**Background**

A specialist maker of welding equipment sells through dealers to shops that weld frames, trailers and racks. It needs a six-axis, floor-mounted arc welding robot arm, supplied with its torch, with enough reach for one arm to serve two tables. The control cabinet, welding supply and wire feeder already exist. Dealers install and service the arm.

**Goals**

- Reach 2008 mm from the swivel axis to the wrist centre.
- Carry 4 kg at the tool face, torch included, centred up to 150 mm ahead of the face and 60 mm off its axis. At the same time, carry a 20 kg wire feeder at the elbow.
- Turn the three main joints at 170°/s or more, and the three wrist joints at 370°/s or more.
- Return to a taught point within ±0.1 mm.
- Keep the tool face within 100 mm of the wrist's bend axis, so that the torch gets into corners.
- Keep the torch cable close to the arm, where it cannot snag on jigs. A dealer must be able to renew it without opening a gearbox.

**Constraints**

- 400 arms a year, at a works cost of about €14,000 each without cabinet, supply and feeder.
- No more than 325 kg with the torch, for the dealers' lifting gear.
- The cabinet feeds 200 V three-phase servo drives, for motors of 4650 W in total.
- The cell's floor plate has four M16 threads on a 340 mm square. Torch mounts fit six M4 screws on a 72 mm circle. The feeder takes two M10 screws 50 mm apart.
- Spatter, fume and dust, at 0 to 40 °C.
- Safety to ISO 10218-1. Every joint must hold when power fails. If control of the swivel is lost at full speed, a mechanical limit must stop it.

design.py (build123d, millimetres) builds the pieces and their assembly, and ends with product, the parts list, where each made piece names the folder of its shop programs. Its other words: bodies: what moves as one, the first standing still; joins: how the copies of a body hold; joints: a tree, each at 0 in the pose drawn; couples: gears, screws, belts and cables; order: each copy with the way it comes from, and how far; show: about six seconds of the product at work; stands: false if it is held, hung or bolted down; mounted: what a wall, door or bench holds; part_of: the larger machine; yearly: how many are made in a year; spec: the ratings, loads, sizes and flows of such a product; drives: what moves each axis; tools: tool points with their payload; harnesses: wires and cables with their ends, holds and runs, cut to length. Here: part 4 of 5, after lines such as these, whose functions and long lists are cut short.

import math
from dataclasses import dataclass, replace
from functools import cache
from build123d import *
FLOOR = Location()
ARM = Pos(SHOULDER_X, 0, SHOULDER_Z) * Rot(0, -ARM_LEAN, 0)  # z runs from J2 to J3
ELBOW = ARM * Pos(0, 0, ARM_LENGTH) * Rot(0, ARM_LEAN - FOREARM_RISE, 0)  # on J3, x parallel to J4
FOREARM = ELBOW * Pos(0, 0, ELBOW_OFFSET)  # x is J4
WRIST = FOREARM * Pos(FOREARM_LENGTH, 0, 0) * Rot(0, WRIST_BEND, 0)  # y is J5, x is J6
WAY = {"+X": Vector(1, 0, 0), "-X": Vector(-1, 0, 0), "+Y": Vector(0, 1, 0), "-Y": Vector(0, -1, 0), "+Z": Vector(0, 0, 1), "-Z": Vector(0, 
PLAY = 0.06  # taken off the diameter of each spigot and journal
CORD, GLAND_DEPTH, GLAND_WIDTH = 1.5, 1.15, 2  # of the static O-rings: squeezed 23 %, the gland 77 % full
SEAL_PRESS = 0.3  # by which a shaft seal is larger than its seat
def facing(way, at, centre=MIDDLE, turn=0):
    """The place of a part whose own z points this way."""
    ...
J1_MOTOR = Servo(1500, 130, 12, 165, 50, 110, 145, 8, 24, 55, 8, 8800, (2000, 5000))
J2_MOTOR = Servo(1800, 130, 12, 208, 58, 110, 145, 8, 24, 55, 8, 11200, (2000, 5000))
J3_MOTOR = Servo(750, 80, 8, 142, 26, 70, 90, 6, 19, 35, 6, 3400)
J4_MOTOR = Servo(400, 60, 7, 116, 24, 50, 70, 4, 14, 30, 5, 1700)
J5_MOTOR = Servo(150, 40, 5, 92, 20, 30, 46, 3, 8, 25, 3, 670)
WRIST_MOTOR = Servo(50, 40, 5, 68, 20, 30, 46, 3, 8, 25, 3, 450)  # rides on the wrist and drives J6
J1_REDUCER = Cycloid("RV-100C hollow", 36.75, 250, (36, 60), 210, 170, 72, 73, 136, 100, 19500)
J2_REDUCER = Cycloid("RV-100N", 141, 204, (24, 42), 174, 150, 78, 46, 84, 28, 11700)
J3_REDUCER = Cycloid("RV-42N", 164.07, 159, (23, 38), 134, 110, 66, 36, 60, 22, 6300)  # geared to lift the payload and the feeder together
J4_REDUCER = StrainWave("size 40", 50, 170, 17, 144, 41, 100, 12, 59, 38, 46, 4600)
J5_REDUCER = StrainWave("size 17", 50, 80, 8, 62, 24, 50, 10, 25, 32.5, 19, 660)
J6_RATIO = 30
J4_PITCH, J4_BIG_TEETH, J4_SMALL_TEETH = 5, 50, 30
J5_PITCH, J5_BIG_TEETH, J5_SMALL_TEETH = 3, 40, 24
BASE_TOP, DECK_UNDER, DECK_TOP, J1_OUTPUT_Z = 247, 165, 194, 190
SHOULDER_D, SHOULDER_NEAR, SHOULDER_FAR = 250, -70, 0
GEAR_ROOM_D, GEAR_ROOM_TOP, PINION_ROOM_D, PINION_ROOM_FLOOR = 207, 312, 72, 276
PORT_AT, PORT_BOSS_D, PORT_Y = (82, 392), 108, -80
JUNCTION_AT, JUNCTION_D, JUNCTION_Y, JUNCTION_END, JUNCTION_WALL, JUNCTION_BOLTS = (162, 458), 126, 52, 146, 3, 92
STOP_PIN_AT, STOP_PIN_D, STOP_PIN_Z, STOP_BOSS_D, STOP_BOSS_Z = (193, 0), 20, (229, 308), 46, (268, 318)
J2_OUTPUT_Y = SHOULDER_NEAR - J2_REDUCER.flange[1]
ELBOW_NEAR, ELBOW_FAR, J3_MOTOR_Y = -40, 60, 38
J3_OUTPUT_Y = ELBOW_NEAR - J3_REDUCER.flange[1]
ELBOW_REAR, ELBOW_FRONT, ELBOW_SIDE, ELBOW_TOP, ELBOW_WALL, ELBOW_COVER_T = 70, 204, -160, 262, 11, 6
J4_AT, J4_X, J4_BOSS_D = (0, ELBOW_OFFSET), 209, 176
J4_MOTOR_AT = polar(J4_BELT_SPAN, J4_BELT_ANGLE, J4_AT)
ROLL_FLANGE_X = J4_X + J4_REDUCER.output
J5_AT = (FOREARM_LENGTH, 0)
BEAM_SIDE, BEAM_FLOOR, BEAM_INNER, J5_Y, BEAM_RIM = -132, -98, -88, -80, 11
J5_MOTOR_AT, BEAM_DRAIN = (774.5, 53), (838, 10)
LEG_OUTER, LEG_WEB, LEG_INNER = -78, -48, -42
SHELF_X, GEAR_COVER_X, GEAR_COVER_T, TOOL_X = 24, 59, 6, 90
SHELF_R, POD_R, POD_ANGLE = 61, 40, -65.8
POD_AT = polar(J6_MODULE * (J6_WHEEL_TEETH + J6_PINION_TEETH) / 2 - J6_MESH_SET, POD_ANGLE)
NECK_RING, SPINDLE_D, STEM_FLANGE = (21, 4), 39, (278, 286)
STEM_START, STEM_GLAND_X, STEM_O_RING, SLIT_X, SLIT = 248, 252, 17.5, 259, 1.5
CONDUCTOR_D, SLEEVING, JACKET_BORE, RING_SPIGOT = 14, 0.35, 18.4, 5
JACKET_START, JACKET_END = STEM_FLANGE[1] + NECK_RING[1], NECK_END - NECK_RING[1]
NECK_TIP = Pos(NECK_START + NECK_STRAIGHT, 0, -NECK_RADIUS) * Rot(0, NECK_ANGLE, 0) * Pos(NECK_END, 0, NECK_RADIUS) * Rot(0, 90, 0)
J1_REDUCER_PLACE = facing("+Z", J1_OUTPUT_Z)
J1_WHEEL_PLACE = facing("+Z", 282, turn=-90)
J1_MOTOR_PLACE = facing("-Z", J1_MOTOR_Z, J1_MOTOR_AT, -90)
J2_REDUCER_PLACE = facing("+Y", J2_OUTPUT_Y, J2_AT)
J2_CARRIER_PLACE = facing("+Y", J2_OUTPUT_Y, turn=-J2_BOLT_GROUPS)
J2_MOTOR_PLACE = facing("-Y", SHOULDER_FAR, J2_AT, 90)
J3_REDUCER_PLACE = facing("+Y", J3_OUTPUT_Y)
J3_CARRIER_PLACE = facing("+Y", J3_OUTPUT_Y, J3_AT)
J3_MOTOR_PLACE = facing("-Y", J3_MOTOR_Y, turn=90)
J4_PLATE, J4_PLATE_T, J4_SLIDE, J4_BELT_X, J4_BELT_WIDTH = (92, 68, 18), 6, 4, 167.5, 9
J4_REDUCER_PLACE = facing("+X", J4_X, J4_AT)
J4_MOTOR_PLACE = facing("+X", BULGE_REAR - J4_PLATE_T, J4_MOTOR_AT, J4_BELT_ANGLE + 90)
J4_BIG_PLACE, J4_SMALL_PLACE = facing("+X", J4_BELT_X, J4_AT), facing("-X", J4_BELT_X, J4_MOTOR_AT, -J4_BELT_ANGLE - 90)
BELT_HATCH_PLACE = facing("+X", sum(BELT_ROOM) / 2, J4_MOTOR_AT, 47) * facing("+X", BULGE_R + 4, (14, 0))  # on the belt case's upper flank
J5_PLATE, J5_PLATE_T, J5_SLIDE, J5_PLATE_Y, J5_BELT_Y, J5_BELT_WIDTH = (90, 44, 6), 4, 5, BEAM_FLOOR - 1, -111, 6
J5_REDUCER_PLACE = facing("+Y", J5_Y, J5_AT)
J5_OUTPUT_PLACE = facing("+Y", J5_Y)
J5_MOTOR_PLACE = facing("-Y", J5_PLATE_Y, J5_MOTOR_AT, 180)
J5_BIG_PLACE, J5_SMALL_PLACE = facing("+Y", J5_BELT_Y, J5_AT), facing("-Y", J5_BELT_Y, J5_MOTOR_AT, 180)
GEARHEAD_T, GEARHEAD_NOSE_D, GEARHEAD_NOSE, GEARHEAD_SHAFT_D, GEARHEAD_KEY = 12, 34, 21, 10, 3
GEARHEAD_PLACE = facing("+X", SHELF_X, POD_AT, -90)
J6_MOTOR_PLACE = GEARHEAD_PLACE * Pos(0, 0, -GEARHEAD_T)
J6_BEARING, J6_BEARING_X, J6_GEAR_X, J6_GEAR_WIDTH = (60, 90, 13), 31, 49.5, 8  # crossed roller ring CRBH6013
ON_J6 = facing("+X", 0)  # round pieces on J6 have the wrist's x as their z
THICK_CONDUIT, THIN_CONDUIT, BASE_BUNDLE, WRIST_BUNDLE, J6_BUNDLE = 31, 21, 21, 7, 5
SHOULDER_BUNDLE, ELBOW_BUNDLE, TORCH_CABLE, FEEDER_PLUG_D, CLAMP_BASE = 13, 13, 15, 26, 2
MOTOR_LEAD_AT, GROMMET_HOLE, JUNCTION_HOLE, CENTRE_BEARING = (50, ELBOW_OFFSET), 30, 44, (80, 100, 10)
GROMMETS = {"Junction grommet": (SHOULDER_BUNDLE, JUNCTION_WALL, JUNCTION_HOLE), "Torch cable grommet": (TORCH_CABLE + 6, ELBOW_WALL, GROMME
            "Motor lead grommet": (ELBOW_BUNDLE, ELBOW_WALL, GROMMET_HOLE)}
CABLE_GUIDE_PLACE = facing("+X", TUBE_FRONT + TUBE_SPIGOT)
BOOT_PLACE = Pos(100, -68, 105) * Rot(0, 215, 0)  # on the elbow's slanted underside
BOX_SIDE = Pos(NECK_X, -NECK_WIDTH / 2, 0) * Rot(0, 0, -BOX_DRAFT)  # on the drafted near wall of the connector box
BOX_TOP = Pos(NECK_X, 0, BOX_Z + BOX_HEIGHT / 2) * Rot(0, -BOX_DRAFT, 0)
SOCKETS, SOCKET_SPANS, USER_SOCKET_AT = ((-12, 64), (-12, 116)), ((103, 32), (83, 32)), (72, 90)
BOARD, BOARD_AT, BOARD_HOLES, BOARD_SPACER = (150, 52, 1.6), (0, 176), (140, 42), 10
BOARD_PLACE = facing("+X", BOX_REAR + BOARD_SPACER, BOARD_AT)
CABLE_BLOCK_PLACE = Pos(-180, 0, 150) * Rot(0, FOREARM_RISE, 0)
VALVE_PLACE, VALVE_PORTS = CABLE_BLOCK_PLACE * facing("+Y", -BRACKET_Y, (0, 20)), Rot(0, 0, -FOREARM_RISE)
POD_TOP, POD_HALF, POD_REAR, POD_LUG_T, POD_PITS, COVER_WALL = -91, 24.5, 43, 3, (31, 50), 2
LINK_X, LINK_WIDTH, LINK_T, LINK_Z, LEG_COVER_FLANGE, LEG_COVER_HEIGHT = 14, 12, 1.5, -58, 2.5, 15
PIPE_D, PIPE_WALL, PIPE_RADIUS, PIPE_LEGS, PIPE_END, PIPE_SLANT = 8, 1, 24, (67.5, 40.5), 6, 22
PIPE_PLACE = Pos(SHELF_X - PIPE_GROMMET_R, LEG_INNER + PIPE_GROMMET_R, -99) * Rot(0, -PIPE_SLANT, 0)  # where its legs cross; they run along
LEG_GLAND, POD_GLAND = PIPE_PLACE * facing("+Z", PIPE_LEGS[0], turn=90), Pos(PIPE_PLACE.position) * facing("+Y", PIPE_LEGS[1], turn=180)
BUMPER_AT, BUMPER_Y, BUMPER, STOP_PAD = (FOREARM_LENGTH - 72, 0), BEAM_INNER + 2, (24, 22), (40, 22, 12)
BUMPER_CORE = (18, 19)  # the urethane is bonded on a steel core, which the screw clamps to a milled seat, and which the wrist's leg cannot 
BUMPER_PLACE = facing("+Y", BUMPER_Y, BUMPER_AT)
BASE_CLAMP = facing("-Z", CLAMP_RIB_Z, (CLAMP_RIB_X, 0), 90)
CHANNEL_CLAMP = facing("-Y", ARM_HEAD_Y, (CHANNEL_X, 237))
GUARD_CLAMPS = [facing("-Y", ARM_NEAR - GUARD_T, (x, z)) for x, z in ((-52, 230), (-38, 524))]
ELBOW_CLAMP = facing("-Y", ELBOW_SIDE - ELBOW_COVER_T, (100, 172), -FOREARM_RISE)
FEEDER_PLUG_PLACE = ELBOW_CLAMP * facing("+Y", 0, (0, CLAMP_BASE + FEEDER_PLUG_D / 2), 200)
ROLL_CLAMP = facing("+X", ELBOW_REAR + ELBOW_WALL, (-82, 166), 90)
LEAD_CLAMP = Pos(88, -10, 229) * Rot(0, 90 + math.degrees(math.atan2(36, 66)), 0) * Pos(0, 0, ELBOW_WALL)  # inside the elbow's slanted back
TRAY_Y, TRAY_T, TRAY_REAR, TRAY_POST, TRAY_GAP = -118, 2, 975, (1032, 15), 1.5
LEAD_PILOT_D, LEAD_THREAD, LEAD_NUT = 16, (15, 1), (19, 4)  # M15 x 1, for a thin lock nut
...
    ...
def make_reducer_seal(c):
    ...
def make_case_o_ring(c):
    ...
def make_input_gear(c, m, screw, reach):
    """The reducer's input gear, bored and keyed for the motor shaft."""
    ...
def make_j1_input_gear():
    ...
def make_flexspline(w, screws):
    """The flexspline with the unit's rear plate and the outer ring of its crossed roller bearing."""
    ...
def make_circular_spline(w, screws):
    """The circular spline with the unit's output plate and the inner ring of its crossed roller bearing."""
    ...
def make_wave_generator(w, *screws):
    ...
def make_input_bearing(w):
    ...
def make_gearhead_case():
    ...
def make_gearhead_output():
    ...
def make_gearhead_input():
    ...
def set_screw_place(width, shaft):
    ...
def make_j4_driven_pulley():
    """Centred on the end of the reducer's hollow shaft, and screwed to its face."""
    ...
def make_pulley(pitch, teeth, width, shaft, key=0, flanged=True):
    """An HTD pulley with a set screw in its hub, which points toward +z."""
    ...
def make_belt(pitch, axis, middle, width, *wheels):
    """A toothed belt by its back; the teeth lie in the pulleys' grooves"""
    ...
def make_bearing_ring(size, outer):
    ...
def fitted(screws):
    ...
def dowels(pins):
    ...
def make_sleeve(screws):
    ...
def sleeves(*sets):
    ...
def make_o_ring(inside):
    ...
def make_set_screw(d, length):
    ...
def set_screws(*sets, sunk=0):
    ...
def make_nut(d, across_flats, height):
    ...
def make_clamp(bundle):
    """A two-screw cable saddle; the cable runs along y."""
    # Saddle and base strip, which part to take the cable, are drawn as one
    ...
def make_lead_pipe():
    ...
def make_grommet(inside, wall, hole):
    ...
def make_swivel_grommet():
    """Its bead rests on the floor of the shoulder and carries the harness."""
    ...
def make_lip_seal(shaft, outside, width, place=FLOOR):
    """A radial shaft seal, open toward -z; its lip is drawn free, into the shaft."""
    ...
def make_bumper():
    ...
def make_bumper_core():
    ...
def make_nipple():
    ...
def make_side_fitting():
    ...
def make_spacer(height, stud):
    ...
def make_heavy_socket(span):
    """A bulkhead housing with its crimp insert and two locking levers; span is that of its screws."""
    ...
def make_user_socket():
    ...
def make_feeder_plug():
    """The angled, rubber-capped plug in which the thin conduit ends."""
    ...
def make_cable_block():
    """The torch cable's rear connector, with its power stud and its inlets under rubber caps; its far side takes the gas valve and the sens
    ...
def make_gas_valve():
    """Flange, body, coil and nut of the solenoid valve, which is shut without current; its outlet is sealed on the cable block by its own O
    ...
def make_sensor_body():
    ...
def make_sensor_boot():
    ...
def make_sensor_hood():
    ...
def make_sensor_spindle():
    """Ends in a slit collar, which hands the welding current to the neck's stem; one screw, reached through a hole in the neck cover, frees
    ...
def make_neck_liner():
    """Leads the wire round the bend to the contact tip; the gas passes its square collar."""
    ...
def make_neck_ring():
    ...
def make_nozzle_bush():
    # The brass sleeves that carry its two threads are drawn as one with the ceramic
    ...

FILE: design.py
def make_contact_tip():
    with BuildPart() as tip:
        spin([(0.7, -5), (1.6, -7), (3, -7), (3, 0), (4, 0), (4, 24), (2.5, 33), (0.7, 33)])
    return tip.part


if __name__ == "__main__":
    stop_pad, lead_grommet = make_stop_pad(), make_lead_grommet()
    assembly = Compound(children=[
        FLOOR * make_base(),  # Base-1
        *fitted(ANCHORS),  # Anchor bolt
        *fitted(BASE_ZERO_SCREW),  # Base zero screw
        *set_screws(J1_VENT),  # J1 grease outlet
        Pos(0, 0, DECK_UNDER) * make_cable_sleeve(),  # Cable sleeve-1
        Pos(0, 0, DECK_UNDER + SLEEVE_GLAND[1] + GLAND_WIDTH / 2) * make_o_ring(SLEEVE_O_RING),  # Sleeve O-ring-1
        *fitted(SLEEVE_SCREWS),  # Sleeve screw
        BASE_CLAMP * make_clamp(BASE_BUNDLE),  # Base clamp-1
        *fitted(BASE_CLAMP_SCREWS),  # Base clamp screw
        FLOOR * make_connector_box(),  # Connector box-1
        *fitted(BOX_SCREWS),  # Box screw
        BOX_SIDE * facing("-Y", 0, (-42, 156)) * make_rating_plate(),  # Rating plate-1
        BOX_TOP * make_blanking_plate(),  # Blanking plate-1
        *fitted(BLANK_SCREWS),  # Blanking plate screw
        *fitted(EARTH_SCREW),  # Earth screw
        *fitted(BONDING_SCREW),  # Bonding screw
        *[head * make_side_fitting() for head in SIDE_FITTINGS.heads()],  # Side fitting
        FLOOR * make_connector_plate(),  # Connector plate-1
        *fitted(PLATE_SCREWS),  # Plate screw
        facing("-X", PLATE_SCREWS.at, SOCKETS[0]) * make_heavy_socket(SOCKET_SPANS[0]),  # Power socket-1
        facing("-X", PLATE_SCREWS.at, SOCKETS[1]) * make_heavy_socket(SOCKET_SPANS[1]),  # Encoder socket-1
        facing("-X", PLATE_SCREWS.at, USER_SOCKET_AT) * make_user_socket(),  # Feeder socket-1
        *fitted(SOCKET_SCREWS),  # Socket screw
        *[head * make_spacer(BOARD_SPACER, SPACER_STUDS.length) for head in SPACER_STUDS.heads()],  # Board spacer
        BOARD_PLACE * make_battery_board(),  # Battery board-1
        *fitted(BOARD_SCREWS),  # Board screw

        J1_REDUCER_PLACE * make_reducer_case(J1_REDUCER, J1_CASE_SCREWS.within(J1_REDUCER_PLACE)),  # J1 reducer case-1
        J1_REDUCER_PLACE * make_reducer_carrier(J1_REDUCER, J1_CARRIER_SCREWS.within(J1_REDUCER_PLACE)),  # J1 reducer carrier-1
        *[J1_REDUCER_PLACE * place * make_reducer_crank(J1_REDUCER) for place in crank_places(J1_REDUCER)],  # J1 reducer crank
        *reducer_discs(J1_REDUCER, J1_REDUCER_PLACE),  # J1 reducer disc
        *main_bearings(J1_REDUCER, J1_REDUCER_PLACE),  # J1 main bearing
        J1_REDUCER_PLACE * make_reducer_seal(J1_REDUCER),  # J1 output seal-1
        J1_REDUCER_PLACE * make_case_o_ring(J1_REDUCER),  # J1 O-ring-1
        J1_REDUCER_PLACE * make_j1_input_gear(),  # J1 input gear-1
        *fitted(J1_CASE_SCREWS),  # J1 case screw
        *fitted(J1_CARRIER_SCREWS),  # J1 carrier screw
        J1_WHEEL_PLACE * make_centre_gear(),  # Centre gear-1
        *fitted(J1_WHEEL_SCREWS),  # Centre gear screw
        Pos(0, 0, GEAR_ROOM_TOP) * make_bearing_ring(CENTRE_BEARING, True),  # Centre bearing outer ring-1
        Pos(0, 0, GEAR_ROOM_TOP) * make_bearing_ring(CENTRE_BEARING, False),  # Centre bearing inner ring-1
        Pos(0, 0, GEAR_ROOM_TOP + 11) * make_lip_seal(70, 90 + SEAL_PRESS, 10),  # Sleeve seal-1
        Pos(0, 0, GEAR_ROOM_TOP + 28) * make_swivel_grommet(),  # Swivel grommet-1
        FLOOR * make_turret(),  # Turret-1
        *fitted(TURRET_ZERO_SCREW),  # Turret zero screw
        Pos(*STOP_PIN_AT) * make_stop_pin(),  # Stop pin-1
        *set_screws(J1_STOP_SCREW, sunk=STOP_BOSS_D / 2 - STOP_PIN_R - J1_STOP_SCREW.length),  # J1 stop screw
        J1_MOTOR_PLACE * make_motor_housing(J1_MOTOR),  # J1 motor housing-1
        J1_MOTOR_PLACE * make_motor_stator(J1_MOTOR),  # J1 motor stator-1
        J1_MOTOR_PLACE * make_motor_rotor(J1_MOTOR),  # J1 motor rotor-1
        *motor_bearings(J1_MOTOR, J1_MOTOR_PLACE),  # J1 motor bearing
        J1_MOTOR_PLACE * make_motor_brake(J1_MOTOR),  # J1 motor brake-1
        J1_MOTOR_PLACE * make_motor_encoder(J1_MOTOR),  # J1 motor encoder-1
        *fitted(J1_MOTOR_SCREWS),  # J1 motor screw
        J1_MOTOR_PLACE * make_j1_pinion(),  # J1 pinion-1
        J1_MOTOR_PLACE * Pos(0, 0, J1_PINION_SCREW.at) * make_ring(8.4, 32, -3, 0),  # J1 pinion washer-1
        *fitted(J1_PINION_SCREW),  # J1 pinion screw
        *[s.link * s.heads()[0] * make_nipple() for s in (J1_NIPPLE, J2_NIPPLE, J3_NIPPLE)],  # Grease nipple
        *set_screws(J2_VENT, J3_VENT, J3_DRAIN),  # Grease outlet plug
        *[place * Pos(0, 0, GLAND_DEPTH / 2) * make_o_ring(J1_MOTOR.pilot) for place in (J1_MOTOR_PLACE, J2_MOTOR_PLACE)],  # Large motor O-ring
        facing("-Y", PORT_Y, PORT_AT) * make_conduit_port(),  # Conduit port-1
        facing("-Y", PORT_Y, PORT_AT) * make_conduit_port_cap(),  # Conduit port cap-1
        *sleeves(PORT_SCREWS),  # Port sleeve
        *fitted(PORT_SCREWS),  # Port screw
        facing("+Y", JUNCTION_Y, JUNCTION_AT) * make_junction_cover(),  # Junction cover-1
        facing("+Y", JUNCTION_END, JUNCTION_AT) * make_grommet(*GROMMETS["Junction grommet"]),  # Junction grommet-1
        *fitted(JUNCTION_SCREWS),  # Junction screw
        *[s.link * head * Pos(0, 0, -s.grip) * stop_pad for s in PAD_SCREWS for head in s.heads()],  # Stop pad
        *sleeves(*PAD_SCREWS),  # Pad sleeve
        *fitted(STOP_PAD_SCREWS),  # Stop pad screw
        *fitted(REAR_PAD_SCREW),  # Rear pad screw

        J2_REDUCER_PLACE * make_reducer_case(J2_REDUCER, J2_CASE_SCREWS.within(J2_REDUCER_PLACE)),  # J2 reducer case-1
        ARM * J2_CARRIER_PLACE * make_reducer_carrier(J2_REDUCER, J2_CARRIER_SCREWS.within(J2_CARRIER_PLACE), J2_DOWEL_SCREWS.within(J2_CARRIER_PLACE)),  # J2 reducer carrier-1
        *[ARM * J2_CARRIER_PLACE * place * make_reducer_crank(J2_REDUCER) for place in crank_places(J2_REDUCER)],  # J2 reducer crank
        *reducer_discs(J2_REDUCER, ARM * J2_CARRIER_PLACE),  # J2 reducer disc
        *main_bearings(J2_REDUCER, J2_REDUCER_PLACE),  # J2 main bearing
        J2_REDUCER_PLACE * make_reducer_seal(J2_REDUCER),  # J2 output seal-1
        J2_REDUCER_PLACE * make_case_o_ring(J2_REDUCER),  # J2 O-ring-1
        J2_MOTOR_PLACE * make_input_gear(J2_REDUCER, J2_MOTOR, J2_INPUT_SCREW, SHOULDER_FAR - J2_OUTPUT_Y - 3),  # J2 input gear-1
        *fitted(J2_INPUT_SCREW),  # J2 input screw
        *fitted(J2_CASE_SCREWS),  # J2 case screw
        J2_MOTOR_PLACE * make_motor_housing(J2_MOTOR),  # J2 motor housing-1
        J2_MOTOR_PLACE * make_motor_stator(J2_MOTOR),  # J2 motor stator-1
        J2_MOTOR_PLACE * make_motor_rotor(J2_MOTOR),  # J2 motor rotor-1
        *motor_bearings(J2_MOTOR, J2_MOTOR_PLACE),  # J2 motor bearing
        J2_MOTOR_PLACE * make_motor_brake(J2_MOTOR),  # J2 motor brake-1
        J2_MOTOR_PLACE * make_motor_encoder(J2_MOTOR),  # J2 motor encoder-1
        *fitted(J2_MOTOR_SCREWS),  # J2 motor screw

        ARM * make_lower_arm(),  # Lower arm-1
        *fitted(J2_CARRIER_SCREWS),  # J2 carrier screw
        *fitted(J2_DOWEL_SCREWS),  # J2 clocking screw
        *fitted(HUB_PLUGS),  # Hub plug screw
        *fitted(HEAD_PLUGS),  # Head plug screw

        *fitted(ARM_PAD_SCREW),  # Arm pad screw
        *fitted(BACK_PAD_SCREW),  # Back pad screw
        ARM * CHANNEL_CLAMP * make_clamp(THICK_CONDUIT),  # Channel clamp-1
        *fitted(CHANNEL_CLAMP_SCREWS),  # Channel clamp screw
        ARM * make_cable_guard(),  # Cable guard-1
        *fitted(GUARD_SCREWS),  # Guard screw
        *[ARM * place * make_clamp(THIN_CONDUIT) for place in GUARD_CLAMPS],  # Conduit clamp
        *fitted(GUARD_CLAMP_SCREWS[0]),  # Lower guard clamp screw
        *fitted(GUARD_CLAMP_SCREWS[1]),  # Upper guard clamp screw

        ELBOW * J3_REDUCER_PLACE * make_reducer_case(J3_REDUCER, J3_CASE_SCREWS.within(J3_REDUCER_PLACE)),  # J3 reducer case-1
        ARM * J3_CARRIER_PLACE * make_reducer_carrier(J3_REDUCER, J3_CARRIER_SCREWS.within(J3_CARRIER_PLACE)),  # J3 reducer carrier-1
        *[ARM * J3_CARRIER_PLACE * place * make_reducer_crank(J3_REDUCER) for place in crank_places(J3_REDUCER)],  # J3 reducer crank
        *reducer_discs(J3_REDUCER, ARM * J3_CARRIER_PLACE),  # J3 reducer disc
        *main_bearings(J3_REDUCER, ELBOW * J3_REDUCER_PLACE),  # J3 main bearing
        ELBOW * J3_REDUCER_PLACE * make_reducer_seal(J3_REDUCER),  # J3 output seal-1
        ELBOW * J3_REDUCER_PLACE * make_case_o_ring(J3_REDUCER),  # J3 O-ring-1
        ELBOW * J3_MOTOR_PLACE * make_input_gear(J3_REDUCER, J3_MOTOR, J3_INPUT_SCREW, J3_MOTOR_Y - J3_OUTPUT_Y - 3),  # J3 input gear-1
        *fitted(J3_INPUT_SCREW),  # J3 input screw
        *fitted(J3_CASE_SCREWS),  # J3 case screw
        *fitted(J3_CARRIER_SCREWS),  # J3 carrier screw
        ELBOW * J3_MOTOR_PLACE * make_motor_housing(J3_MOTOR),  # J3 motor housing-1
        ELBOW * J3_MOTOR_PLACE * make_motor_stator(J3_MOTOR),  # J3 motor stator-1
        ELBOW * J3_MOTOR_PLACE * make_motor_rotor(J3_MOTOR),  # J3 motor rotor-1
        *motor_bearings(J3_MOTOR, ELBOW * J3_MOTOR_PLACE),  # J3 motor bearing
        ELBOW * J3_MOTOR_PLACE * make_motor_brake(J3_MOTOR),  # J3 motor brake-1
        ELBOW * J3_MOTOR_PLACE * make_motor_encoder(J3_MOTOR),  # J3 motor encoder-1
        ELBOW * J3_MOTOR_PLACE * Pos(0, 0, GLAND_DEPTH / 2) * make_o_ring(J3_MOTOR.pilot),  # J3 motor O-ring-1
        *fitted(J3_MOTOR_SCREWS),  # J3 motor screw

        ELBOW * make_elbow_housing(),  # Elbow housing-1
        ELBOW * make_elbow_cover(),  # Elbow cover-1
        *fitted(ELBOW_COVER_SCREWS),  # Elbow cover screw
        ELBOW * ELBOW_CLAMP * make_clamp(FEEDER_PLUG_D),  # Elbow clamp-1
        *fitted(ELBOW_CLAMP_SCREWS),  # Elbow clamp screw
        ELBOW * FEEDER_PLUG_PLACE * make_feeder_plug(),  # Feeder plug-1
        ELBOW * BOOT_PLACE * make_conduit_boot(),  # Conduit boot-1
        *sleeves(BOOT_SCREWS),  # Boot sleeve
        *fitted(BOOT_SCREWS),  # Boot screw
        ELBOW * make_feeder_bracket(),  # Feeder bracket-1
        *fitted(BRACKET_SCREWS),  # Bracket screw
        ELBOW * CABLE_BLOCK_PLACE * make_cable_block(),  # Torch cable block-1
        *fitted(BLOCK_SCREWS),  # Cable block screw
        ELBOW * VALVE_PLACE * make_gas_valve(),  # Gas valve-1
        *fitted(VALVE_SCREWS),  # Gas valve screw
        ELBOW * facing("-X", ELBOW_REAR, J4_AT) * make_grommet(*GROMMETS["Torch cable grommet"]),  # Torch cable grommet-1
        ELBOW * facing("-X", ELBOW_REAR, MOTOR_LEAD_AT) * make_grommet(*GROMMETS["Motor lead grommet"]),  # Motor lead grommet-1
        ELBOW * ROLL_CLAMP * make_clamp(WRIST_BUNDLE),  # Roll clamp-1
        *fitted(ROLL_CLAMP_SCREWS),  # Roll clamp screw
        ELBOW * LEAD_CLAMP * make_clamp(ELBOW_BUNDLE),  # Lead clamp-1
        *fitted(LEAD_CLAMP_SCREWS),  # Lead clamp screw

        ELBOW * J4_REDUCER_PLACE * make_flexspline(J4_REDUCER, J4_UNIT_SCREWS.within(J4_REDUCER_PLACE)),  # J4 flexspline-1
        ELBOW * J4_REDUCER_PLACE * make_circular_spline(J4_REDUCER, ROLL_SCREWS.within(facing("+X", J4_X))),  # J4 circular spline-1
        ELBOW * J4_REDUCER_PLACE * make_wave_generator(J4_REDUCER, J4_PULLEY_SCREWS.within(J4_REDUCER_PLACE)),  # J4 wave generator-1
        ELBOW * J4_REDUCER_PLACE * make_input_bearing(J4_REDUCER),  # J4 input bearing-1
        *fitted(J4_UNIT_SCREWS),  # J4 unit screw
        ELBOW * J4_BIG_PLACE * make_j4_driven_pulley(),  # J4 driven pulley-1
        *fitted(J4_PULLEY_SCREWS),  # J4 pulley screw
        ELBOW * J4_SMALL_PLACE * make_pulley(J4_PITCH, J4_SMALL_TEETH, J4_BELT_WIDTH, J4_MOTOR.shaft, J4_MOTOR.key, flanged=False),  # J4 motor pulley-1
        ELBOW * J4_SMALL_PLACE * set_screw_place(J4_BELT_WIDTH, J4_MOTOR.shaft) * make_set_screw(4, SET_SCREW),  # Hub set screw-1
        ELBOW * make_belt(J4_PITCH, "X", J4_BELT_X, J4_BELT_WIDTH, (J4_AT, J4_BIG_TEETH), (J4_MOTOR_AT, J4_SMALL_TEETH)),  # J4 belt-1
        ELBOW * J4_MOTOR_PLACE * make_j4_motor_plate(),  # J4 motor plate-1
        *fitted(J4_PLATE_SCREWS),  # J4 plate screw
        ELBOW * J4_MOTOR_PLACE * make_motor_housing(J4_MOTOR),  # J4 motor housing-1
        ELBOW * J4_MOTOR_PLACE * make_motor_stator(J4_MOTOR),  # J4 motor stator-1
        ELBOW * J4_MOTOR_PLACE * make_motor_rotor(J4_MOTOR),  # J4 motor rotor-1
        *motor_bearings(J4_MOTOR, ELBOW * J4_MOTOR_PLACE),  # J4 motor bearing
        ELBOW * J4_MOTOR_PLACE * make_motor_brake(J4_MOTOR),  # J4 motor brake-1
        ELBOW * J4_MOTOR_PLACE * make_motor_encoder(J4_MOTOR),  # J4 motor encoder-1
        *fitted(J4_MOTOR_SCREWS),  # J4 motor screw
        ELBOW * BELT_HATCH_PLACE * make_belt_hatch(),  # Belt hatch-1
        *fitted(BELT_HATCH_SCREWS),  # Belt hatch screw

        FOREARM * facing("+X", ROLL_FLANGE_X) * make_guide_tube(),  # Guide tube-1
        FOREARM * make_roll_flange(),  # Roll flange-1
        *fitted(ROLL_SCREWS),  # Roll flange screw
        FOREARM * make_forearm_tube(),  # Forearm tube-1
        *fitted(TUBE_SCREWS),  # Tube screw
        *dowels(TUBE_DOWEL),  # Tube dowel
        FOREARM * make_tube_cover(),  # Tube cover-1
        *fitted(TUBE_COVER_SCREWS),  # Tube cover screw
        *dowels(BEAM_DOWEL),  # Beam dowel
        FOREARM * CABLE_GUIDE_PLACE * make_cable_guide(),  # Cable guide-1
        FOREARM * make_wrist_beam(),  # Wrist beam-1
        *fitted(BEAM_LOWER_SCREWS),  # Beam lower screw
        *fitted(BEAM_UPPER_SCREWS),  # Beam upper screw
        FOREARM * make_bay_cover(),  # Bay cover-1
        *fitted(BAY_COVER_SCREWS),  # Bay cover screw
        FOREARM * make_spatter_guard(),  # Spatter guard-1
        *fitted(SPATTER_SCREWS),  # Spatter guard screw
        FOREARM * make_belt_cover(),  # Belt cover-1
        *fitted(BELT_COVER_SCREWS),  # Belt cover screw
        *[FOREARM * place * make_clamp(J6_BUNDLE) for place in BEAM_CLAMPS],  # Beam clamp
        *fitted(BEAM_CLAMP_SCREWS[0]),  # Rear beam clamp screw
        *fitted(BEAM_CLAMP_SCREWS[1]),  # Middle beam clamp screw
        *fitted(TRAY_CLAMP_SCREWS),  # Front beam clamp screw
        *[FOREARM * head * make_spacer(BEAM_FLOOR - TRAY_Y, TRAY_STUDS.length) for head in TRAY_STUDS.heads()],  # Tray spacer
        FOREARM * make_lead_tray(),  # Lead tray-1
        *fitted(TRAY_SCREW),  # Tray screw
        FOREARM * BUMPER_PLACE * make_bumper(),  # Wrist bumper-1
        FOREARM * BUMPER_PLACE * make_bumper_core(),  # Bumper core-1
        *fitted(BUMPER_SCREW),  # Bumper screw

        FOREARM * J5_REDUCER_PLACE * make_flexspline(J5_REDUCER, J5_UNIT_SCREWS.within(J5_REDUCER_PLACE)),  # J5 flexspline-1
        WRIST * J5_OUTPUT_PLACE * make_circular_spline(J5_REDUCER, J5_OUTPUT_SCREWS.within(J5_OUTPUT_PLACE)),  # J5 circular spline-1
        FOREARM * J5_REDUCER_PLACE * make_wave_generator(J5_REDUCER),  # J5 wave generator-1
        FOREARM * J5_REDUCER_PLACE * make_input_bearing(J5_REDUCER),  # J5 input bearing-1
        *fitted(J5_UNIT_SCREWS),  # J5 unit screw
        FOREARM * J5_BIG_PLACE * make_pulley(J5_PITCH, J5_BIG_TEETH, J5_BELT_WIDTH, J5_REDUCER.shaft_d),  # J5 driven pulley-1
        FOREARM * J5_BIG_PLACE * set_screw_place(J5_BELT_WIDTH, J5_REDUCER.shaft_d) * make_set_screw(4, SET_SCREW),  # Hub set screw-2
        FOREARM * J5_SMALL_PLACE * make_pulley(J5_PITCH, J5_SMALL_TEETH, J5_BELT_WIDTH, J5_MOTOR.shaft, J5_MOTOR.key),  # J5 motor pulley-1
        FOREARM * J5_SMALL_PLACE * set_screw_place(J5_BELT_WIDTH, J5_MOTOR.shaft) * make_set_screw(4, SET_SCREW),  # Hub set screw-3
        FOREARM * make_belt(J5_PITCH, "Y", J5_BELT_Y, J5_BELT_WIDTH, (J5_AT, J5_BIG_TEETH), (J5_MOTOR_AT, J5_SMALL_TEETH)),  # J5 belt-1
        FOREARM * J5_MOTOR_PLACE * make_j5_motor_plate(),  # J5 motor plate-1
        *fitted(J5_PLATE_SCREWS),  # J5 plate screw
        FOREARM * J5_MOTOR_PLACE * make_motor_housing(J5_MOTOR),  # J5 motor housing-1
        FOREARM * J5_MOTOR_PLACE * make_motor_stator(J5_MOTOR),  # J5 motor stator-1
        FOREARM * J5_MOTOR_PLACE * make_motor_rotor(J5_MOTOR),  # J5 motor rotor-1
        *motor_bearings(J5_MOTOR, FOREARM * J5_MOTOR_PLACE),  # J5 motor bearing
        FOREARM * J5_MOTOR_PLACE * make_motor_brake(J5_MOTOR),  # J5 motor brake-1
        FOREARM * J5_MOTOR_PLACE * make_motor_encoder(J5_MOTOR),  # J5 motor encoder-1
        *fitted(J5_MOTOR_SCREWS),  # J5 motor screw

        WRIST * make_wrist_body(),  # Wrist body-1
        *fitted(J5_OUTPUT_SCREWS),  # J5 output screw
        *fitted(LEG_PLUG),  # Leg plug screw
        WRIST * LEAD_TUBE_PLACE * make_lead_tube(),  # Lead tube-1
        WRIST * facing("+Y", LEG_WEB) * make_nut(LEAD_THREAD[0], *LEAD_NUT),  # Lead tube nut-1
        WRIST * PIPE_PLACE * make_lead_pipe(),  # Lead pipe-1
        *[WRIST * place * lead_grommet for place in (LEG_GLAND, POD_GLAND)],  # Lead grommet
        WRIST * make_leg_cover(),  # Leg cover-1
        *fitted(LEG_COVER_SCREWS),  # Leg cover screw
        WRIST * make_link_bracket(),  # Link bracket-1
        *fitted(LINK_SCREW),  # Link screw
        *fitted(LINK_POD_SCREW),  # Link pod screw
        WRIST * facing("-Z", LINK_Z - POD_LUG_T, LINK_POD_SCREW.spots[0]) * make_nut(3, 5.5, 2.4),  # Link nut-1
        WRIST * make_pod_cover(),  # Pod cover-1
        *fitted(POD_SCREWS),  # Pod screw
        WRIST * GEARHEAD_PLACE * make_gearhead_case(),  # J6 gearhead case-1
        WRIST * GEARHEAD_PLACE * make_gearhead_output(),  # J6 gearhead output-1
        WRIST * GEARHEAD_PLACE * make_gearhead_input(),  # J6 wave generator-1
        WRIST * GEARHEAD_PLACE * J6_SET_SCREW_PLACE * make_set_screw(4, SET_SCREW),  # Hub set screw-4
        WRIST * J6_MOTOR_PLACE * make_motor_housing(WRIST_MOTOR),  # Wrist motor housing-1
        WRIST * J6_MOTOR_PLACE * make_motor_stator(WRIST_MOTOR),  # Wrist motor stator-1
        WRIST * J6_MOTOR_PLACE * make_motor_rotor(WRIST_MOTOR),  # Wrist motor rotor-1
        *motor_bearings(WRIST_MOTOR, WRIST * J6_MOTOR_PLACE),  # Wrist motor bearing
        WRIST * J6_MOTOR_PLACE * make_motor_brake(WRIST_MOTOR),  # Wrist motor brake-1
        WRIST * J6_MOTOR_PLACE * make_motor_encoder(WRIST_MOTOR),  # Wrist motor encoder-1
        *fitted(GEARHEAD_SCREWS),  # J6 motor screw
        *set_screws(MESH_SCREW, sunk=POD_R - (GEARHEAD_NOSE_D - PLAY) / 2 - MESH_SCREW.length),  # J6 mesh screw
        *set_screws(J6_GREASE_PLUG),  # J6 grease plug
        WRIST * facing("+X", 0, POD_AT, -90) * make_j6_pinion(),  # J6 pinion-1
        WRIST * J6_PINION_SCREW.heads()[0] * make_ring(4.3, 14, -1, 0),  # J6 pinion washer-1
        *fitted(J6_PINION_SCREW),  # J6 pinion screw
        WRIST * facing("+X", J6_BEARING_X) * make_bearing_ring(J6_BEARING, True),  # J6 bearing outer ring-1
        WRIST * facing("+X", J6_BEARING_X) * make_bearing_ring(J6_BEARING, False),  # J6 bearing inner ring-1
        WRIST * ON_J6 * make_twist_hub(),  # Twist hub-1
        WRIST * ON_J6 * make_bearing_retainer(),  # Bearing retainer-1
        *fitted(RETAINER_SCREWS),  # Retainer screw
        WRIST * ON_J6 * make_ring_gear(),  # Ring gear-1
        WRIST * make_gear_cover(),  # Gear cover-1
        *fitted(GEAR_COVER_SCREWS),  # Gear cover screw
        *dowels(COVER_DOWELS),  # Gear cover dowel
        WRIST * facing("+X", GEAR_COVER_SEAT.at - GEAR_COVER_SEAT.depth) * make_lip_seal(70, GEAR_COVER_SEAT.d + SEAL_PRESS, GEAR_COVER_SEAT.depth),  # Flange seal-1
        WRIST * ON_J6 * make_tool_flange(),  # Tool flange-1
        *fitted(FLANGE_SCREWS),  # Tool flange screw
        WRIST * ON_J6 * make_wrist_liner(),  # Wrist liner-1

        WRIST * ON_J6 * Pos(*TOOL_DOWEL.centre, TOOL_X - 5) * make_ring(0, TOOL_DOWEL.d, 0, 12),  # Tool dowel-1
        WRIST * ON_J6 * make_torch_plate(),  # Torch plate-1
        *fitted(TORCH_PLATE_SCREWS),  # Torch plate screw
        WRIST * make_torch_arm(),  # Torch arm-1
        *fitted(TORCH_ARM_SCREWS),  # Torch arm screw
        *dowels(ARM_DOWELS),  # Torch arm dowel
        *dowels(INSULATOR_DOWELS),  # Insulator dowel
        WRIST * make_torch_insulator(),  # Torch insulator-1
        *fitted(INSULATOR_SCREWS),  # Insulator screw
        WRIST * make_sensor_body(),  # Shock sensor body-1
        WRIST * make_sensor_boot(),  # Shock sensor boot-1
        WRIST * make_sensor_hood(),  # Shock sensor hood-1
        WRIST * make_sensor_spindle(),  # Shock sensor spindle-1
        WRIST * make_sensor_cover(),  # Sensor cover-1
        *fitted(SENSOR_SCREWS),  # Sensor screw
        WRIST * make_swan_neck(),  # Swan neck-1
        WRIST * ON_J6 * make_neck_stem(),  # Neck stem-1
        WRIST * facing("+X", STEM_GLAND_X + GLAND_WIDTH / 2) * make_o_ring(STEM_O_RING),  # Neck O-ring-1
        WRIST * neck_tube(CONDUCTOR_D, CONDUCTOR_D + 2 * SLEEVING, JACKET_START + RING_SPIGOT, JACKET_END - RING_SPIGOT),  # Neck sleeving-1
        WRIST * make_neck_jacket(),  # Neck jacket-1
        WRIST * make_neck_cover(),  # Neck cover-1
        WRIST * facing("+X", JACKET_START + 4) * make_ring(25.94, 28, 0, 6),  # Neck clip-1
        *[WRIST * place * make_neck_ring() for place in (facing("+X", JACKET_START), NECK_TIP * facing("-Z", -NECK_RING[1]))],  # Neck ring
        *dowels(NECK_DOWEL),  # Neck dowel
        *fitted(NECK_SCREW),  # Neck screw
        WRIST * make_neck_liner(),  # Neck liner-1
        WRIST * NECK_TIP * make_tip_holder(),  # Tip holder-1
        WRIST * NECK_TIP * Pos(0, 0, TIP_Z) * make_contact_tip(),  # Contact tip-1
        WRIST * NECK_TIP * make_nozzle_bush(),  # Nozzle bush-1
        WRIST * NECK_TIP * make_nozzle(),  # Nozzle-1
    ])

# ---------------------------------------------------------------- the parts list
IVORY, BLACK, BLACK_PLASTIC, RUBBER, BLACKENED = "#e3e0cd paint", "black paint", "black plastic", "black rubber", "blackened steel"
DUCTILE, A356, BAR, SHEET, COVER_PLASTIC = "ductile iron", "aluminium A356", "aluminium 6061-T6", "aluminium 5052-H32", "PC-ABS V0"
DC01, S235, C45, GEAR_STEEL, TOUGH_STEEL, ACETAL = "steel DC01", "mild steel S235", "steel C45", "case-hardening steel 16MnCr5", "alloy steel 42CrMo4", "acetal (POM)"
MADE = {"Base": (DUCTILE, IVORY), "Connector box": (A356, IVORY), "Connector plate": (DC01, IVORY), "Rating plate": (SHEET, "dark grey paint"), "Blanking plate": (DC01, IVORY),
        "Battery board": ("FR4", "green plastic"), "Cable sleeve": (C45, BLACKENED), "Centre gear": (GEAR_STEEL, "steel"), "J1 pinion": (GEAR_STEEL, "steel"), "Turret": (DUCTILE, IVORY),
        "Conduit port": ("rubber CR", RUBBER), "Junction cover": (COVER_PLASTIC, IVORY), "Stop pad": ("rubber NBR", RUBBER), "Lower arm": (DUCTILE, IVORY), "Cable guard": (DC01, IVORY),
        "Elbow housing": (A356, IVORY), "Elbow cover": (SHEET, IVORY), "Conduit boot": ("rubber CR", RUBBER), "Feeder bracket": (S235, BLACK), "J4 motor plate": (S235, BLACKENED),
        "Guide tube": (ACETAL, BLACK_PLASTIC), "Roll flange": (BAR, IVORY), "Forearm tube": (A356, IVORY), "Cable guide": (ACETAL, BLACK_PLASTIC), "Wrist beam": (A356, IVORY),
        "Bay cover": (SHEET, IVORY), "Belt cover": (SHEET, IVORY), "J5 motor plate": (S235, BLACKENED), "Wrist body": (A356, IVORY), "Lead tube": (BAR, "aluminium"),
        "Leg cover": (COVER_PLASTIC, IVORY), "Link bracket": (DC01, BLACK), "Pod cover": (COVER_PLASTIC, IVORY), "J6 pinion": (TOUGH_STEEL, "steel"), "Twist hub": (C45, BLACKENED),
        "Bearing retainer": (DC01, BLACKENED), "Ring gear": (TOUGH_STEEL, "steel"), "Gear cover": (SHEET, BLACK), "Tool flange": (C45, BLACKENED), "Torch plate": (BAR, "aluminium"),
        "Torch arm": (BAR, "aluminium"), "Torch insulator": ("phenolic laminate", BLACK_PLASTIC), "Swan neck": ("copper", "copper"), "Tip holder": ("brass C360", "brass"),
        "Wrist liner": (ACETAL, BLACK_PLASTIC), "Neck stem": ("brass C360", "brass"), "Nozzle": ("copper", "chrome"), "Neck jacket": ("stainless steel 304", "stainless steel"),
        "Stop pin": (TOUGH_STEEL, IVORY), "Belt hatch": (DC01, IVORY), "Tube cover": (SHEET, IVORY), "Spatter guard": (DC01, BLACK), "Conduit port cap": ("rubber CR", RUBBER),
        "Lead tray": (SHEET, "aluminium"), "Lead grommet": ("rubber CR", RUBBER),
        "Sensor cover": ("rubber VMQ", RUBBER), "Neck cover": ("rubber VMQ", RUBBER)}
SCREWS = {
    "base": [ANCHORS, BASE_ZERO_SCREW, SLEEVE_SCREWS, BASE_CLAMP_SCREWS, BOX_SCREWS, BLANK_SCREWS, EARTH_SCREW, BONDING_SCREW, PLATE_SCREWS, SOCKET_SCREWS, BOARD_SCREWS, J1_CARRIER_SCREWS],
    "turret": [J1_CASE_SCREWS, TURRET_ZERO_SCREW, J1_MOTOR_SCREWS, PORT_SCREWS, JUNCTION_SCREWS, STOP_PAD_SCREWS, REAR_PAD_SCREW, J2_CASE_SCREWS, J2_MOTOR_SCREWS],
    "centre gear": [J1_WHEEL_SCREWS], "J1 rotor": [J1_PINION_SCREW], "J2 rotor": [J2_INPUT_SCREW], "J3 rotor": [J3_INPUT_SCREW], "J4 input": [J4_PULLEY_SCREWS], "J6 pinion": [J6_PINION_SCREW],
    "lower arm": [J2_CARRIER_SCREWS, J2_DOWEL_SCREWS, HUB_PLUGS, HEAD_PLUGS, ARM_PAD_SCREW, BACK_PAD_SCREW, CHANNEL_CLAMP_SCREWS, GUARD_SCREWS, *GUARD_CLAMP_SCREWS, J3_CARRIER_SCREWS],
    "elbow": [J3_CASE_SCREWS, J3_MOTOR_SCREWS, ELBOW_COVER_SCREWS, ELBOW_CLAMP_SCREWS, BOOT_SCREWS, BRACKET_SCREWS, BLOCK_SCREWS, ROLL_CLAMP_SCREWS, LEAD_CLAMP_SCREWS,
              VALVE_SCREWS, J4_UNIT_SCREWS, J4_PLATE_SCREWS, J4_MOTOR_SCREWS, BELT_HATCH_SCREWS],
    "forearm": [ROLL_SCREWS, TUBE_SCREWS, BEAM_LOWER_SCREWS, BEAM_UPPER_SCREWS, BAY_COVER_SCREWS, BELT_COVER_SCREWS, *BEAM_CLAMP_SCREWS, BUMPER_SCREW, J5_UNIT_SCREWS, J5_PLATE_SCREWS, J5_MOTOR_SCREWS,
                TUBE_COVER_SCREWS, SPATTER_SCREWS, TRAY_CLAMP_SCREWS, TRAY_SCREW],
    "wrist": [J5_OUTPUT_SCREWS, LEG_COVER_SCREWS, LINK_SCREW, LINK_POD_SCREW, POD_SCREWS, GEARHEAD_SCREWS, RETAINER_SCREWS, GEAR_COVER_SCREWS, LEG_PLUG],
    "torch": [FLANGE_SCREWS, TORCH_PLATE_SCREWS, TORCH_ARM_SCREWS, INSULATOR_SCREWS, SENSOR_SCREWS, NECK_SCREW]}


def spot(place, *xyz):
    return [round(v, 3) for v in (place * Pos(*xyz)).position] if xyz else spot(place, 0, 0, 0)


def aim(place, way="+Z"):
    return [round(v, 5) for v in (place * Pos(WAY[way] if isinstance(way, str) else Vector(way).normalized())).position - place.position]


def copies(name, count=1, first=1):
    return [f"{name}-{k}" for k in range(first, first + count)]


def each(*names):
    return [f"{name}-1" for name in names]


def tapped(*sets, depth=0):
    return [{"male": False, "d": s.d, "pitch": s.pitch, "from": spot(head, 0, 0, -s.grip), "to": spot(head, 0, 0, -s.grip - (depth or s.thread_depth))} for s in sets for head in s.heads()]


def thread(d, pitch, start, end, male=True, place=FLOOR):
    return {"male": male, "d": d, "pitch": pitch, "from": spot(place, 0, 0, start), "to": spot(place, 0, 0, end)}


def bought(name, material, finish, grams, threads=()):
    return {"bought": name, "material": material, "finish": finish, "grams": round(grams, 1), **({"threads": list(threads)} if threads else {})}


def motor_pieces(axis, m):
    name = f"AC servo motor 200 V {m.watts} W, {m.rpm[0]} rpm rated and {m.rpm[1]} at most, {m.square} flange, with 24 V brake and absolute encoder"
    parts = {"housing": ("aluminium", BLACK, 0.3), "stator": ("copper", "copper", 0.32), "rotor": ("steel", "steel", 0.235), "bearing": ("steel", "steel", 0.005), "brake": ("steel", BLACKENED, 0.125), "encoder": ("PC", "green plastic", 0.01)}
    return {f"{axis} motor {part}": bought(name, material, finish, share * m.grams, tapped(shaft_screw(m)) if part == "rotor" and m.square >= 80 else ()) for part, (material, finish, share) in parts.items()}


def cycloid_pieces(axis, c, carrier_threads, input_threads=()):
    name = f"cycloidal reducer {c.name}, ratio {c.ratio}"
    return {f"{axis} reducer case": bought(name, "steel", IVORY, 0.28 * c.grams), f"{axis} reducer carrier": bought(name, "steel", "steel", 0.32 * c.grams, carrier_threads),
            f"{axis} reducer crank": bought(name, "steel", "steel", 0.014 * c.grams), f"{axis} reducer disc": bought(name, "steel", "steel", 0.13 * c.grams),
            f"{axis} main bearing": bought(name, "steel", "steel", 0.024 * c.grams), f"{axis} output seal": bought(name, "rubber NBR", RUBBER, 0.003 * c.grams),
            f"{axis} input gear": bought(name, "steel", "steel", 0.045 * c.grams, input_threads), f"{axis} O-ring": bought(f"O-ring {c.body_d - 4} x 2, NBR 70", "rubber NBR", RUBBER, 2)}


def strain_wave_pieces(axis, w, threads, input_threads=()):
    name = f"hollow strain wave reducer {w.name}, ratio {w.ratio}, sealed, with crossed roller bearing"
    return {f"{axis} flexspline": bought(name, "steel", IVORY, 0.28 * w.grams), f"{axis} circular spline": bought(name, "steel", IVORY, 0.5 * w.grams, threads),
            f"{axis} wave generator": bought(name, "steel", "steel", 0.19 * w.grams, input_threads), f"{axis} input bearing": bought(name, "steel", "steel", 0.03 * w.grams)}


def pulley_piece(pitch, teeth, width, shaft, kind="flanged", set_screw=True):
    return bought(f"timing pulley HTD {teeth}-{pitch}M-{width}, {kind}, bore {shaft}", "aluminium", "aluminium", 0.0015 * (pitch * teeth) ** 2,
                  [thread(4, 0.7, 0.5, -SET_SCREW, False, set_screw_place(width, shaft))] if set_screw else ())


PAINTED_OVER = (J3_CASE_SCREWS, J3_CARRIER_SCREWS, TUBE_COVER_SCREWS)
SENSOR = "torch shock sensor with 24 V switch, hood and cable boot"
WRIST_STOP = f"urethane bumper {BUMPER[0]} x {BUMPER[1]}, bonded on a counterbored steel core {BUMPER_CORE[0]} x {BUMPER_CORE[1]}"
GEARHEAD = f"strain wave gearbox size 11, ratio {J6_RATIO}, with output shaft"
PIECES = {
    **{name: {"folder": name.lower().replace(" ", "_"), "material": material, "finish": finish} for name, (material, finish) in MADE.items()},
    **{s.name: {"bought": f"{s.kind} M{s.d}x{s.length}", "finish": IVORY if s in PAINTED_OVER else BLACKENED} for sets in SCREWS.values() for s in sets},
    **{s.name: {"bought": f"ISO4026 M{s.d}x{s.length}"} for s in (J1_STOP_SCREW, J1_VENT, MESH_SCREW, J6_GREASE_PLUG)},
    **{pins.name: {"bought": f"ISO2338 {pins.d}x{pins.length}"} for sets in DOWELS.values() for pins in sets},
    **motor_pieces("J1", J1_MOTOR), **motor_pieces("J2", J2_MOTOR), **motor_pieces("J3", J3_MOTOR), **motor_pieces("J4", J4_MOTOR), **motor_pieces("J5", J5_MOTOR), **motor_pieces("Wrist", WRIST_MOTOR),
    **cycloid_pieces("J1", J1_REDUCER, tapped(J1_CARRIER_SCREWS.within(J1_REDUCER_PLACE)), tapped(J1_WHEEL_SCREWS.within(J1_REDUCER_PLACE), depth=11)),
    **cycloid_pieces("J2", J2_REDUCER, tapped(J2_CARRIER_SCREWS.within(J2_CARRIER_PLACE), J2_DOWEL_SCREWS.within(J2_CARRIER_PLACE))),
    **cycloid_pieces("J3", J3_REDUCER, tapped(J3_CARRIER_SCREWS.within(J3_CARRIER_PLACE))),
    **strain_wave_pieces("J4", J4_REDUCER, tapped(ROLL_SCREWS.within(facing("+X", J4_X))), tapped(J4_PULLEY_SCREWS.within(J4_REDUCER_PLACE))),
    **strain_wave_pieces("J5", J5_REDUCER, tapped(J5_OUTPUT_SCREWS.within(J5_OUTPUT_PLACE))),
    "J4 driven pulley": pulley_piece(J4_PITCH, J4_BIG_TEETH, J4_BELT_WIDTH, J4_REDUCER.bore, f"flanged, with recess {J4_REDUCER.shaft_d} and six screw holes", set_screw=False),
    "J4 motor pulley": pulley_piece(J4_PITCH, J4_SMALL_TEETH, J4_BELT_WIDTH, J4_MOTOR.shaft, "without flanges"),
    "J5 driven pulley": pulley_piece(J5_PITCH, J5_BIG_TEETH, J5_BELT_WIDTH, J5_REDUCER.shaft_d), "J5 motor pulley": pulley_piece(J5_PITCH, J5_SMALL_TEETH, J5_BELT_WIDTH, J5_MOTOR.shaft),
    "J4 belt": bought(f"timing belt HTD 480-{J4_PITCH}M-{J4_BELT_WIDTH}", "rubber CR", RUBBER, 9), "J5 belt": bought(f"timing belt HTD 738-{J5_PITCH}M-{J5_BELT_WIDTH}", "rubber CR", RUBBER, 9),
    "J6 gearhead case": bought(GEARHEAD, "aluminium", "aluminium", 70), "J6 wave generator": bought(GEARHEAD, "steel", "steel", 30, [thread(4, 0.7, 4, -SET_SCREW, False, J6_SET_SCREW_PLACE)]),
    "J6 gearhead output": bought(GEARHEAD, "steel", "steel", 50, tapped(J6_PINION_SCREW.within(GEARHEAD_PLACE))),
    **{f"Centre bearing {side} ring": bought("ball bearing 6816, 80 x 100 x 10", "steel", "steel", 75) for side in ("outer", "inner")},
    **{f"J6 bearing {side} ring": bought("crossed roller bearing CRBH6013 UU, 60 x 90 x 13", "steel", "steel", 165) for side in ("outer", "inner")},
    "Sleeve seal": bought("shaft seal 70 x 90 x 10", "rubber NBR", RUBBER, 30), "Flange seal": bought("sealing ring G 70 x 78 x 5", "rubber NBR", RUBBER, 8),
    "Swivel grommet": bought(f"split cable bush 56 x {BASE_BUNDLE}", "rubber NBR", RUBBER, 35),
    **{name: bought(f"split grommet for a {hole} hole in a {wall} wall, bore {inside}", "rubber NBR", RUBBER, 0.0012 * make_grommet(inside, wall, hole).volume)
       for name, (inside, wall, hole) in GROMMETS.items()},
    **{name: bought(f"cable saddle clamp for {d} mm", "steel", "zinc steel", 1.8 * d if d > 10 else 4)
       for name, d in (("Base clamp", BASE_BUNDLE), ("Channel clamp", THICK_CONDUIT), ("Conduit clamp", THIN_CONDUIT), ("Elbow clamp", FEEDER_PLUG_D),
                       ("Roll clamp", WRIST_BUNDLE), ("Lead clamp", ELBOW_BUNDLE), ("Beam clamp", J6_BUNDLE))},
    **{name: {"bought": f"ORING {inside}x{CORD}"} for name, inside in (("Sleeve O-ring", SLEEVE_O_RING), ("Large motor O-ring", J1_MOTOR.pilot), ("J3 motor O-ring", J3_MOTOR.pilot), ("Neck O-ring", STEM_O_RING))},
    **{name: bought(f"flanged compression limiter for M{s.d}, {s.grip} long", "steel", BLACKENED, 0.00785 * make_sleeve(s).volume)
       for name, s in (("Port sleeve", PORT_SCREWS), ("Pad sleeve", STOP_PAD_SCREWS), ("Boot sleeve", BOOT_SCREWS))},
    "Anchor bolt": bought("anchor screw M16 with socket head", "steel", BLACKENED, 110, [thread(ANCHORS.d, ANCHORS.pitch, 0, -ANCHORS.length)]),
    "Grease nipple": bought("grease nipple M10 with cap", "steel", "zinc steel", 15, [thread(10, 1.5, 0, -8)]),
    "Side fitting": bought("bulkhead push-in gas fitting M16, for 6 mm hose", "brass", BLACKENED, 35, [thread(16, 2, 0, -8)]),
    **{s.name: bought(f"hexagon spacer M3 x {height}, male and female", "brass", "brass", height / 5, [thread(3, 0.5, 0, -s.length), thread(3, 0.5, height, height - SPACER_THREAD, False)])
       for s, height in ((SPACER_STUDS, BOARD_SPACER), (TRAY_STUDS, BEAM_FLOOR - TRAY_Y))},
    "Lead pipe": bought(f"spatter-resistant polyurethane tube {PIPE_D} x {PIPE_WALL}, UL94 V-0, cut to length", "polyurethane", BLACK_PLASTIC, 3),
    "Lead tube nut": bought("thin hexagon lock nut M15 x 1, 19 across flats", "brass", "nickel", 4.5, [thread(*LEAD_THREAD, 0, LEAD_NUT[1], False)]),
    "Power socket": bought("heavy-duty bulkhead socket 16B, 40 pins, 500 V 16 A", "aluminium", "grey paint", 220),
    "Encoder socket": bought("heavy-duty bulkhead socket 10B, 42 pins, 250 V 10 A", "aluminium", "grey paint", 170),
    "Feeder socket": bought("flange socket M23, 12 pins, 160 V 8 A", "zinc", "nickel", 60), "Feeder plug": bought("angled conduit plug M23, 12 pins, with rubber cap", "PA6", RUBBER, 120),
    "Torch cable block": bought("torch cable connector 350 A with gas and wire inlet", "PA6", BLACK_PLASTIC, 600, tapped(BLOCK_SCREWS.within(CABLE_BLOCK_PLACE), VALVE_SCREWS.within(CABLE_BLOCK_PLACE))),
    "Gas valve": bought("solenoid valve 2/2 for shielding gas, normally closed, 24 V 5 W, orifice 2, 0 to 8 bar, flange outlet, inlet for 6 mm hose, M8 socket", "brass", BLACK_PLASTIC, 160),
    "J1 pinion washer": bought("shaft end washer 8.4 x 32 x 3", "steel", "steel", 17), "J6 pinion washer": bought("shaft end washer 4.3 x 14 x 1", "steel", "steel", 1),
    "Wrist bumper": bought(WRIST_STOP, "TPU", "#d2541e plastic", 6), "Bumper core": bought(WRIST_STOP, "steel", "zinc steel", 31),
    "Hub set screw": {"bought": f"ISO4026 M4x{SET_SCREW}"}, "Grease outlet plug": {"bought": "ISO4026 M10x10", "finish": IVORY},
    "Link nut": {"bought": "ISO4032 M3"}, "Tool dowel": {"bought": "ISO2338 4x12"},
    "Shock sensor body": bought(SENSOR, "aluminium", "aluminium", 350, tapped(SENSOR_SCREWS)), "Shock sensor boot": bought(SENSOR, "PA6", RUBBER, 60), "Shock sensor hood": bought(SENSOR, "rubber CR", RUBBER, 90),
    "Shock sensor spindle": bought(SENSOR, "brass", "nickel", 300, tapped(NECK_SCREW, depth=12)),
    "Neck sleeving": bought(f"braided silica sleeving {CONDUCTOR_D} x {SLEEVING}, 1000 C", "glass", "white plastic", 6),
    "Neck ring": bought(f"ceramic insulating ring {CONDUCTOR_D} x {NECK_RING[0]} x {NECK_RING[1]}, with a spigot {RING_SPIGOT} long", "ceramic", "white plastic", 4),
    "Nozzle bush": bought(f"nozzle insulator for 350 A torches, ceramic with brass threads M{BUSH_THREAD} and M{NOZZLE_THREAD}", "ceramic", "white plastic", 12,
                          [thread(BUSH_THREAD, FINE_PITCH, 0, BUSH_END, False), thread(NOZZLE_THREAD, FINE_PITCH, 4, BUSH_END)]),
    "Neck liner": {**bought("neck liner 2 x 4 of coiled brass wire, with collar, for 1.2 mm wire", "brass", "brass", 14), "flexible": True},
    "Neck clip": bought("stainless ear clip for 26 mm, 6 wide", "stainless steel 304", "stainless steel", 4),
    "Contact tip": bought("contact tip M6 x 40 for 1.2 mm wire", "copper", "copper", 12, [thread(6, 1, 0, -7)])}
PIECES[ANCHORS.name]["hosted"] = True  # their threads are in the cell's floor plate
PIECES["Swan neck"]["threads"] = [thread(HOLDER_THREAD, FINE_PITCH, 0, -NECK_THREAD, False, NECK_TIP)]
PIECES["Tip holder"]["threads"] = [thread(HOLDER_THREAD, FINE_PITCH, -3, HOLDER_TAIL), thread(BUSH_THREAD, FINE_PITCH, 0, BUSH_END), thread(6, 1, TIP_Z, TIP_Z - 9, False)]
PIECES["Lead tube"]["threads"] = [thread(*LEAD_THREAD, *LEAD_TUBE_END)]
PIECES["Nozzle"]["threads"] = [thread(NOZZLE_THREAD, FINE_PITCH, 2, BUSH_END + 2, False)]


# ---------------------------------------------------------------- bodies, joints and drives
def stator_parts(axis):
    return [*each(*[f"{axis} motor {part}" for part in ("housing", "stator", "brake", "encoder")]), *copies(f"{axis} motor bearing", 2)]


def motor_parts(axis):
    return [*stator_parts(axis), f"{axis} motor rotor-1"]


def case_parts(axis):
    return [*each(f"{axis} reducer case", f"{axis} output seal"), *copies(f"{axis} main bearing", 2)]


def carrier_parts(axis):
    # Cranks and discs, which turn and orbit inside the bought reducer, ride with its carrier
    return [f"{axis} reducer carrier-1", *copies(f"{axis} reducer crank", 3), *copies(f"{axis} reducer disc", 2)]


def wave_parts(axis):
    return each(*[f"{axis} {part}" for part in ("flexspline", "input bearing", "circular spline", "wave generator")])


SENSOR_PARTS = each("Shock sensor body", "Shock sensor boot", "Shock sensor hood", "Shock sensor spindle")
BODIES = {
    "base": [*each("Base", "J1 grease outlet"), *carrier_parts("J1")],
    "turret": [*each("Turret", "J1 O-ring", "J2 O-ring", "Centre bearing outer ring", "Sleeve seal", "Swivel grommet", "Conduit port", "Conduit port cap", "Junction cover", "Junction grommet",
                     "Stop pin", "J1 stop screw"), *case_parts("J1"), *case_parts("J2"), *stator_parts("J1"), *stator_parts("J2"), *copies("Port sleeve", 4),
               *[copy for name in ("Grease nipple", "Large motor O-ring", "Stop pad", "Pad sleeve") for copy in copies(name, 2)], "Stop pad-4", "Pad sleeve-4"],
    "centre gear": each("Centre gear", "J1 input gear", "Centre bearing inner ring"),
    "J1 rotor": each("J1 motor rotor", "J1 pinion", "J1 pinion washer"),
    "J2 rotor": each("J2 motor rotor", "J2 input gear"),
    "lower arm": [*each("Lower arm", "Cable guard"), "Stop pad-3", "Pad sleeve-3", "Stop pad-5", "Pad sleeve-5", *carrier_parts("J2"), *carrier_parts("J3"),
                  "Channel clamp-1", *copies("Conduit clamp", 2), *copies("Grease outlet plug", 2)],
    "elbow": [*each("Elbow housing", "Elbow cover", "J3 O-ring", "Feeder plug", "Conduit boot", "Feeder bracket", "Torch cable block", "Torch cable grommet", "Motor lead grommet", "Roll clamp", "Lead clamp",
                    "J4 flexspline", "J4 input bearing", "J4 belt", "J4 motor plate", "Belt hatch", "J3 motor O-ring", "Elbow clamp", "Gas valve"), "Grease nipple-3", "Grease outlet plug-3", *copies("Boot sleeve", 4),
              *case_parts("J3"), *stator_parts("J3"), *stator_parts("J4")],
    "J3 rotor": each("J3 motor rotor", "J3 input gear"),
    "J4 input": each("J4 wave generator", "J4 driven pulley"),
    "J4 rotor": [*each("J4 motor rotor", "J4 motor pulley"), "Hub set screw-1"],
    "forearm": [*each("Forearm tube", "J4 circular spline", "Guide tube", "Roll flange", "Cable guide", "Wrist beam", "Bay cover", "Belt cover", "Wrist bumper", "Bumper core", "J5 flexspline", "J5 input bearing",
                      "J5 belt", "J5 motor plate", "Tube cover", "Spatter guard", "Lead tray"), *copies("Tray spacer", 3), *copies("Beam clamp", 3), *stator_parts("J5")],
    "J5 input": [*each("J5 wave generator", "J5 driven pulley"), "Hub set screw-2"],
    "J5 rotor": [*each("J5 motor rotor", "J5 motor pulley"), "Hub set screw-3"],
    "wrist": [*each("Wrist body", "J5 circular spline", "Lead tube", "Leg cover", "Link bracket", "Link nut", "Pod cover", "J6 gearhead case", "J6 bearing outer ring", "Bearing retainer",
                    "Gear cover", "Flange seal", "J6 mesh screw", "J6 grease plug", "Lead tube nut", "Lead pipe"), *copies("Lead grommet", 2), *stator_parts("Wrist")],
    "J6 pinion": each("J6 gearhead output", "J6 pinion", "J6 pinion washer"),
    "J6 rotor": ["Wrist motor rotor-1", "J6 wave generator-1", "Hub set screw-4"],
    "torch": [*each("Tool flange", "J6 bearing inner ring", "Twist hub", "Wrist liner", "Ring gear", "Tool dowel", "Torch plate", "Torch arm", "Torch insulator", "Swan neck", "Neck stem", "Tip holder",
                    "Neck O-ring", "Neck sleeving", "Neck jacket", "Neck liner", "Contact tip", "Nozzle bush", "Nozzle", "Sensor cover", "Neck cover", "Neck clip"), *copies("Neck ring", 2), *SENSOR_PARTS]}


def hinge(name, on, moves, place, way="+Z", limits=None, drawn=0):
    """limits are the controller's, and drawn is the angle at which the joint stands."""
    return {"name": name, "type": "hinge", "on": on, "moves": moves, "at": spot(place), "axis": aim(place, way), **({"range": [end - drawn for end in limits]} if limits else {})}
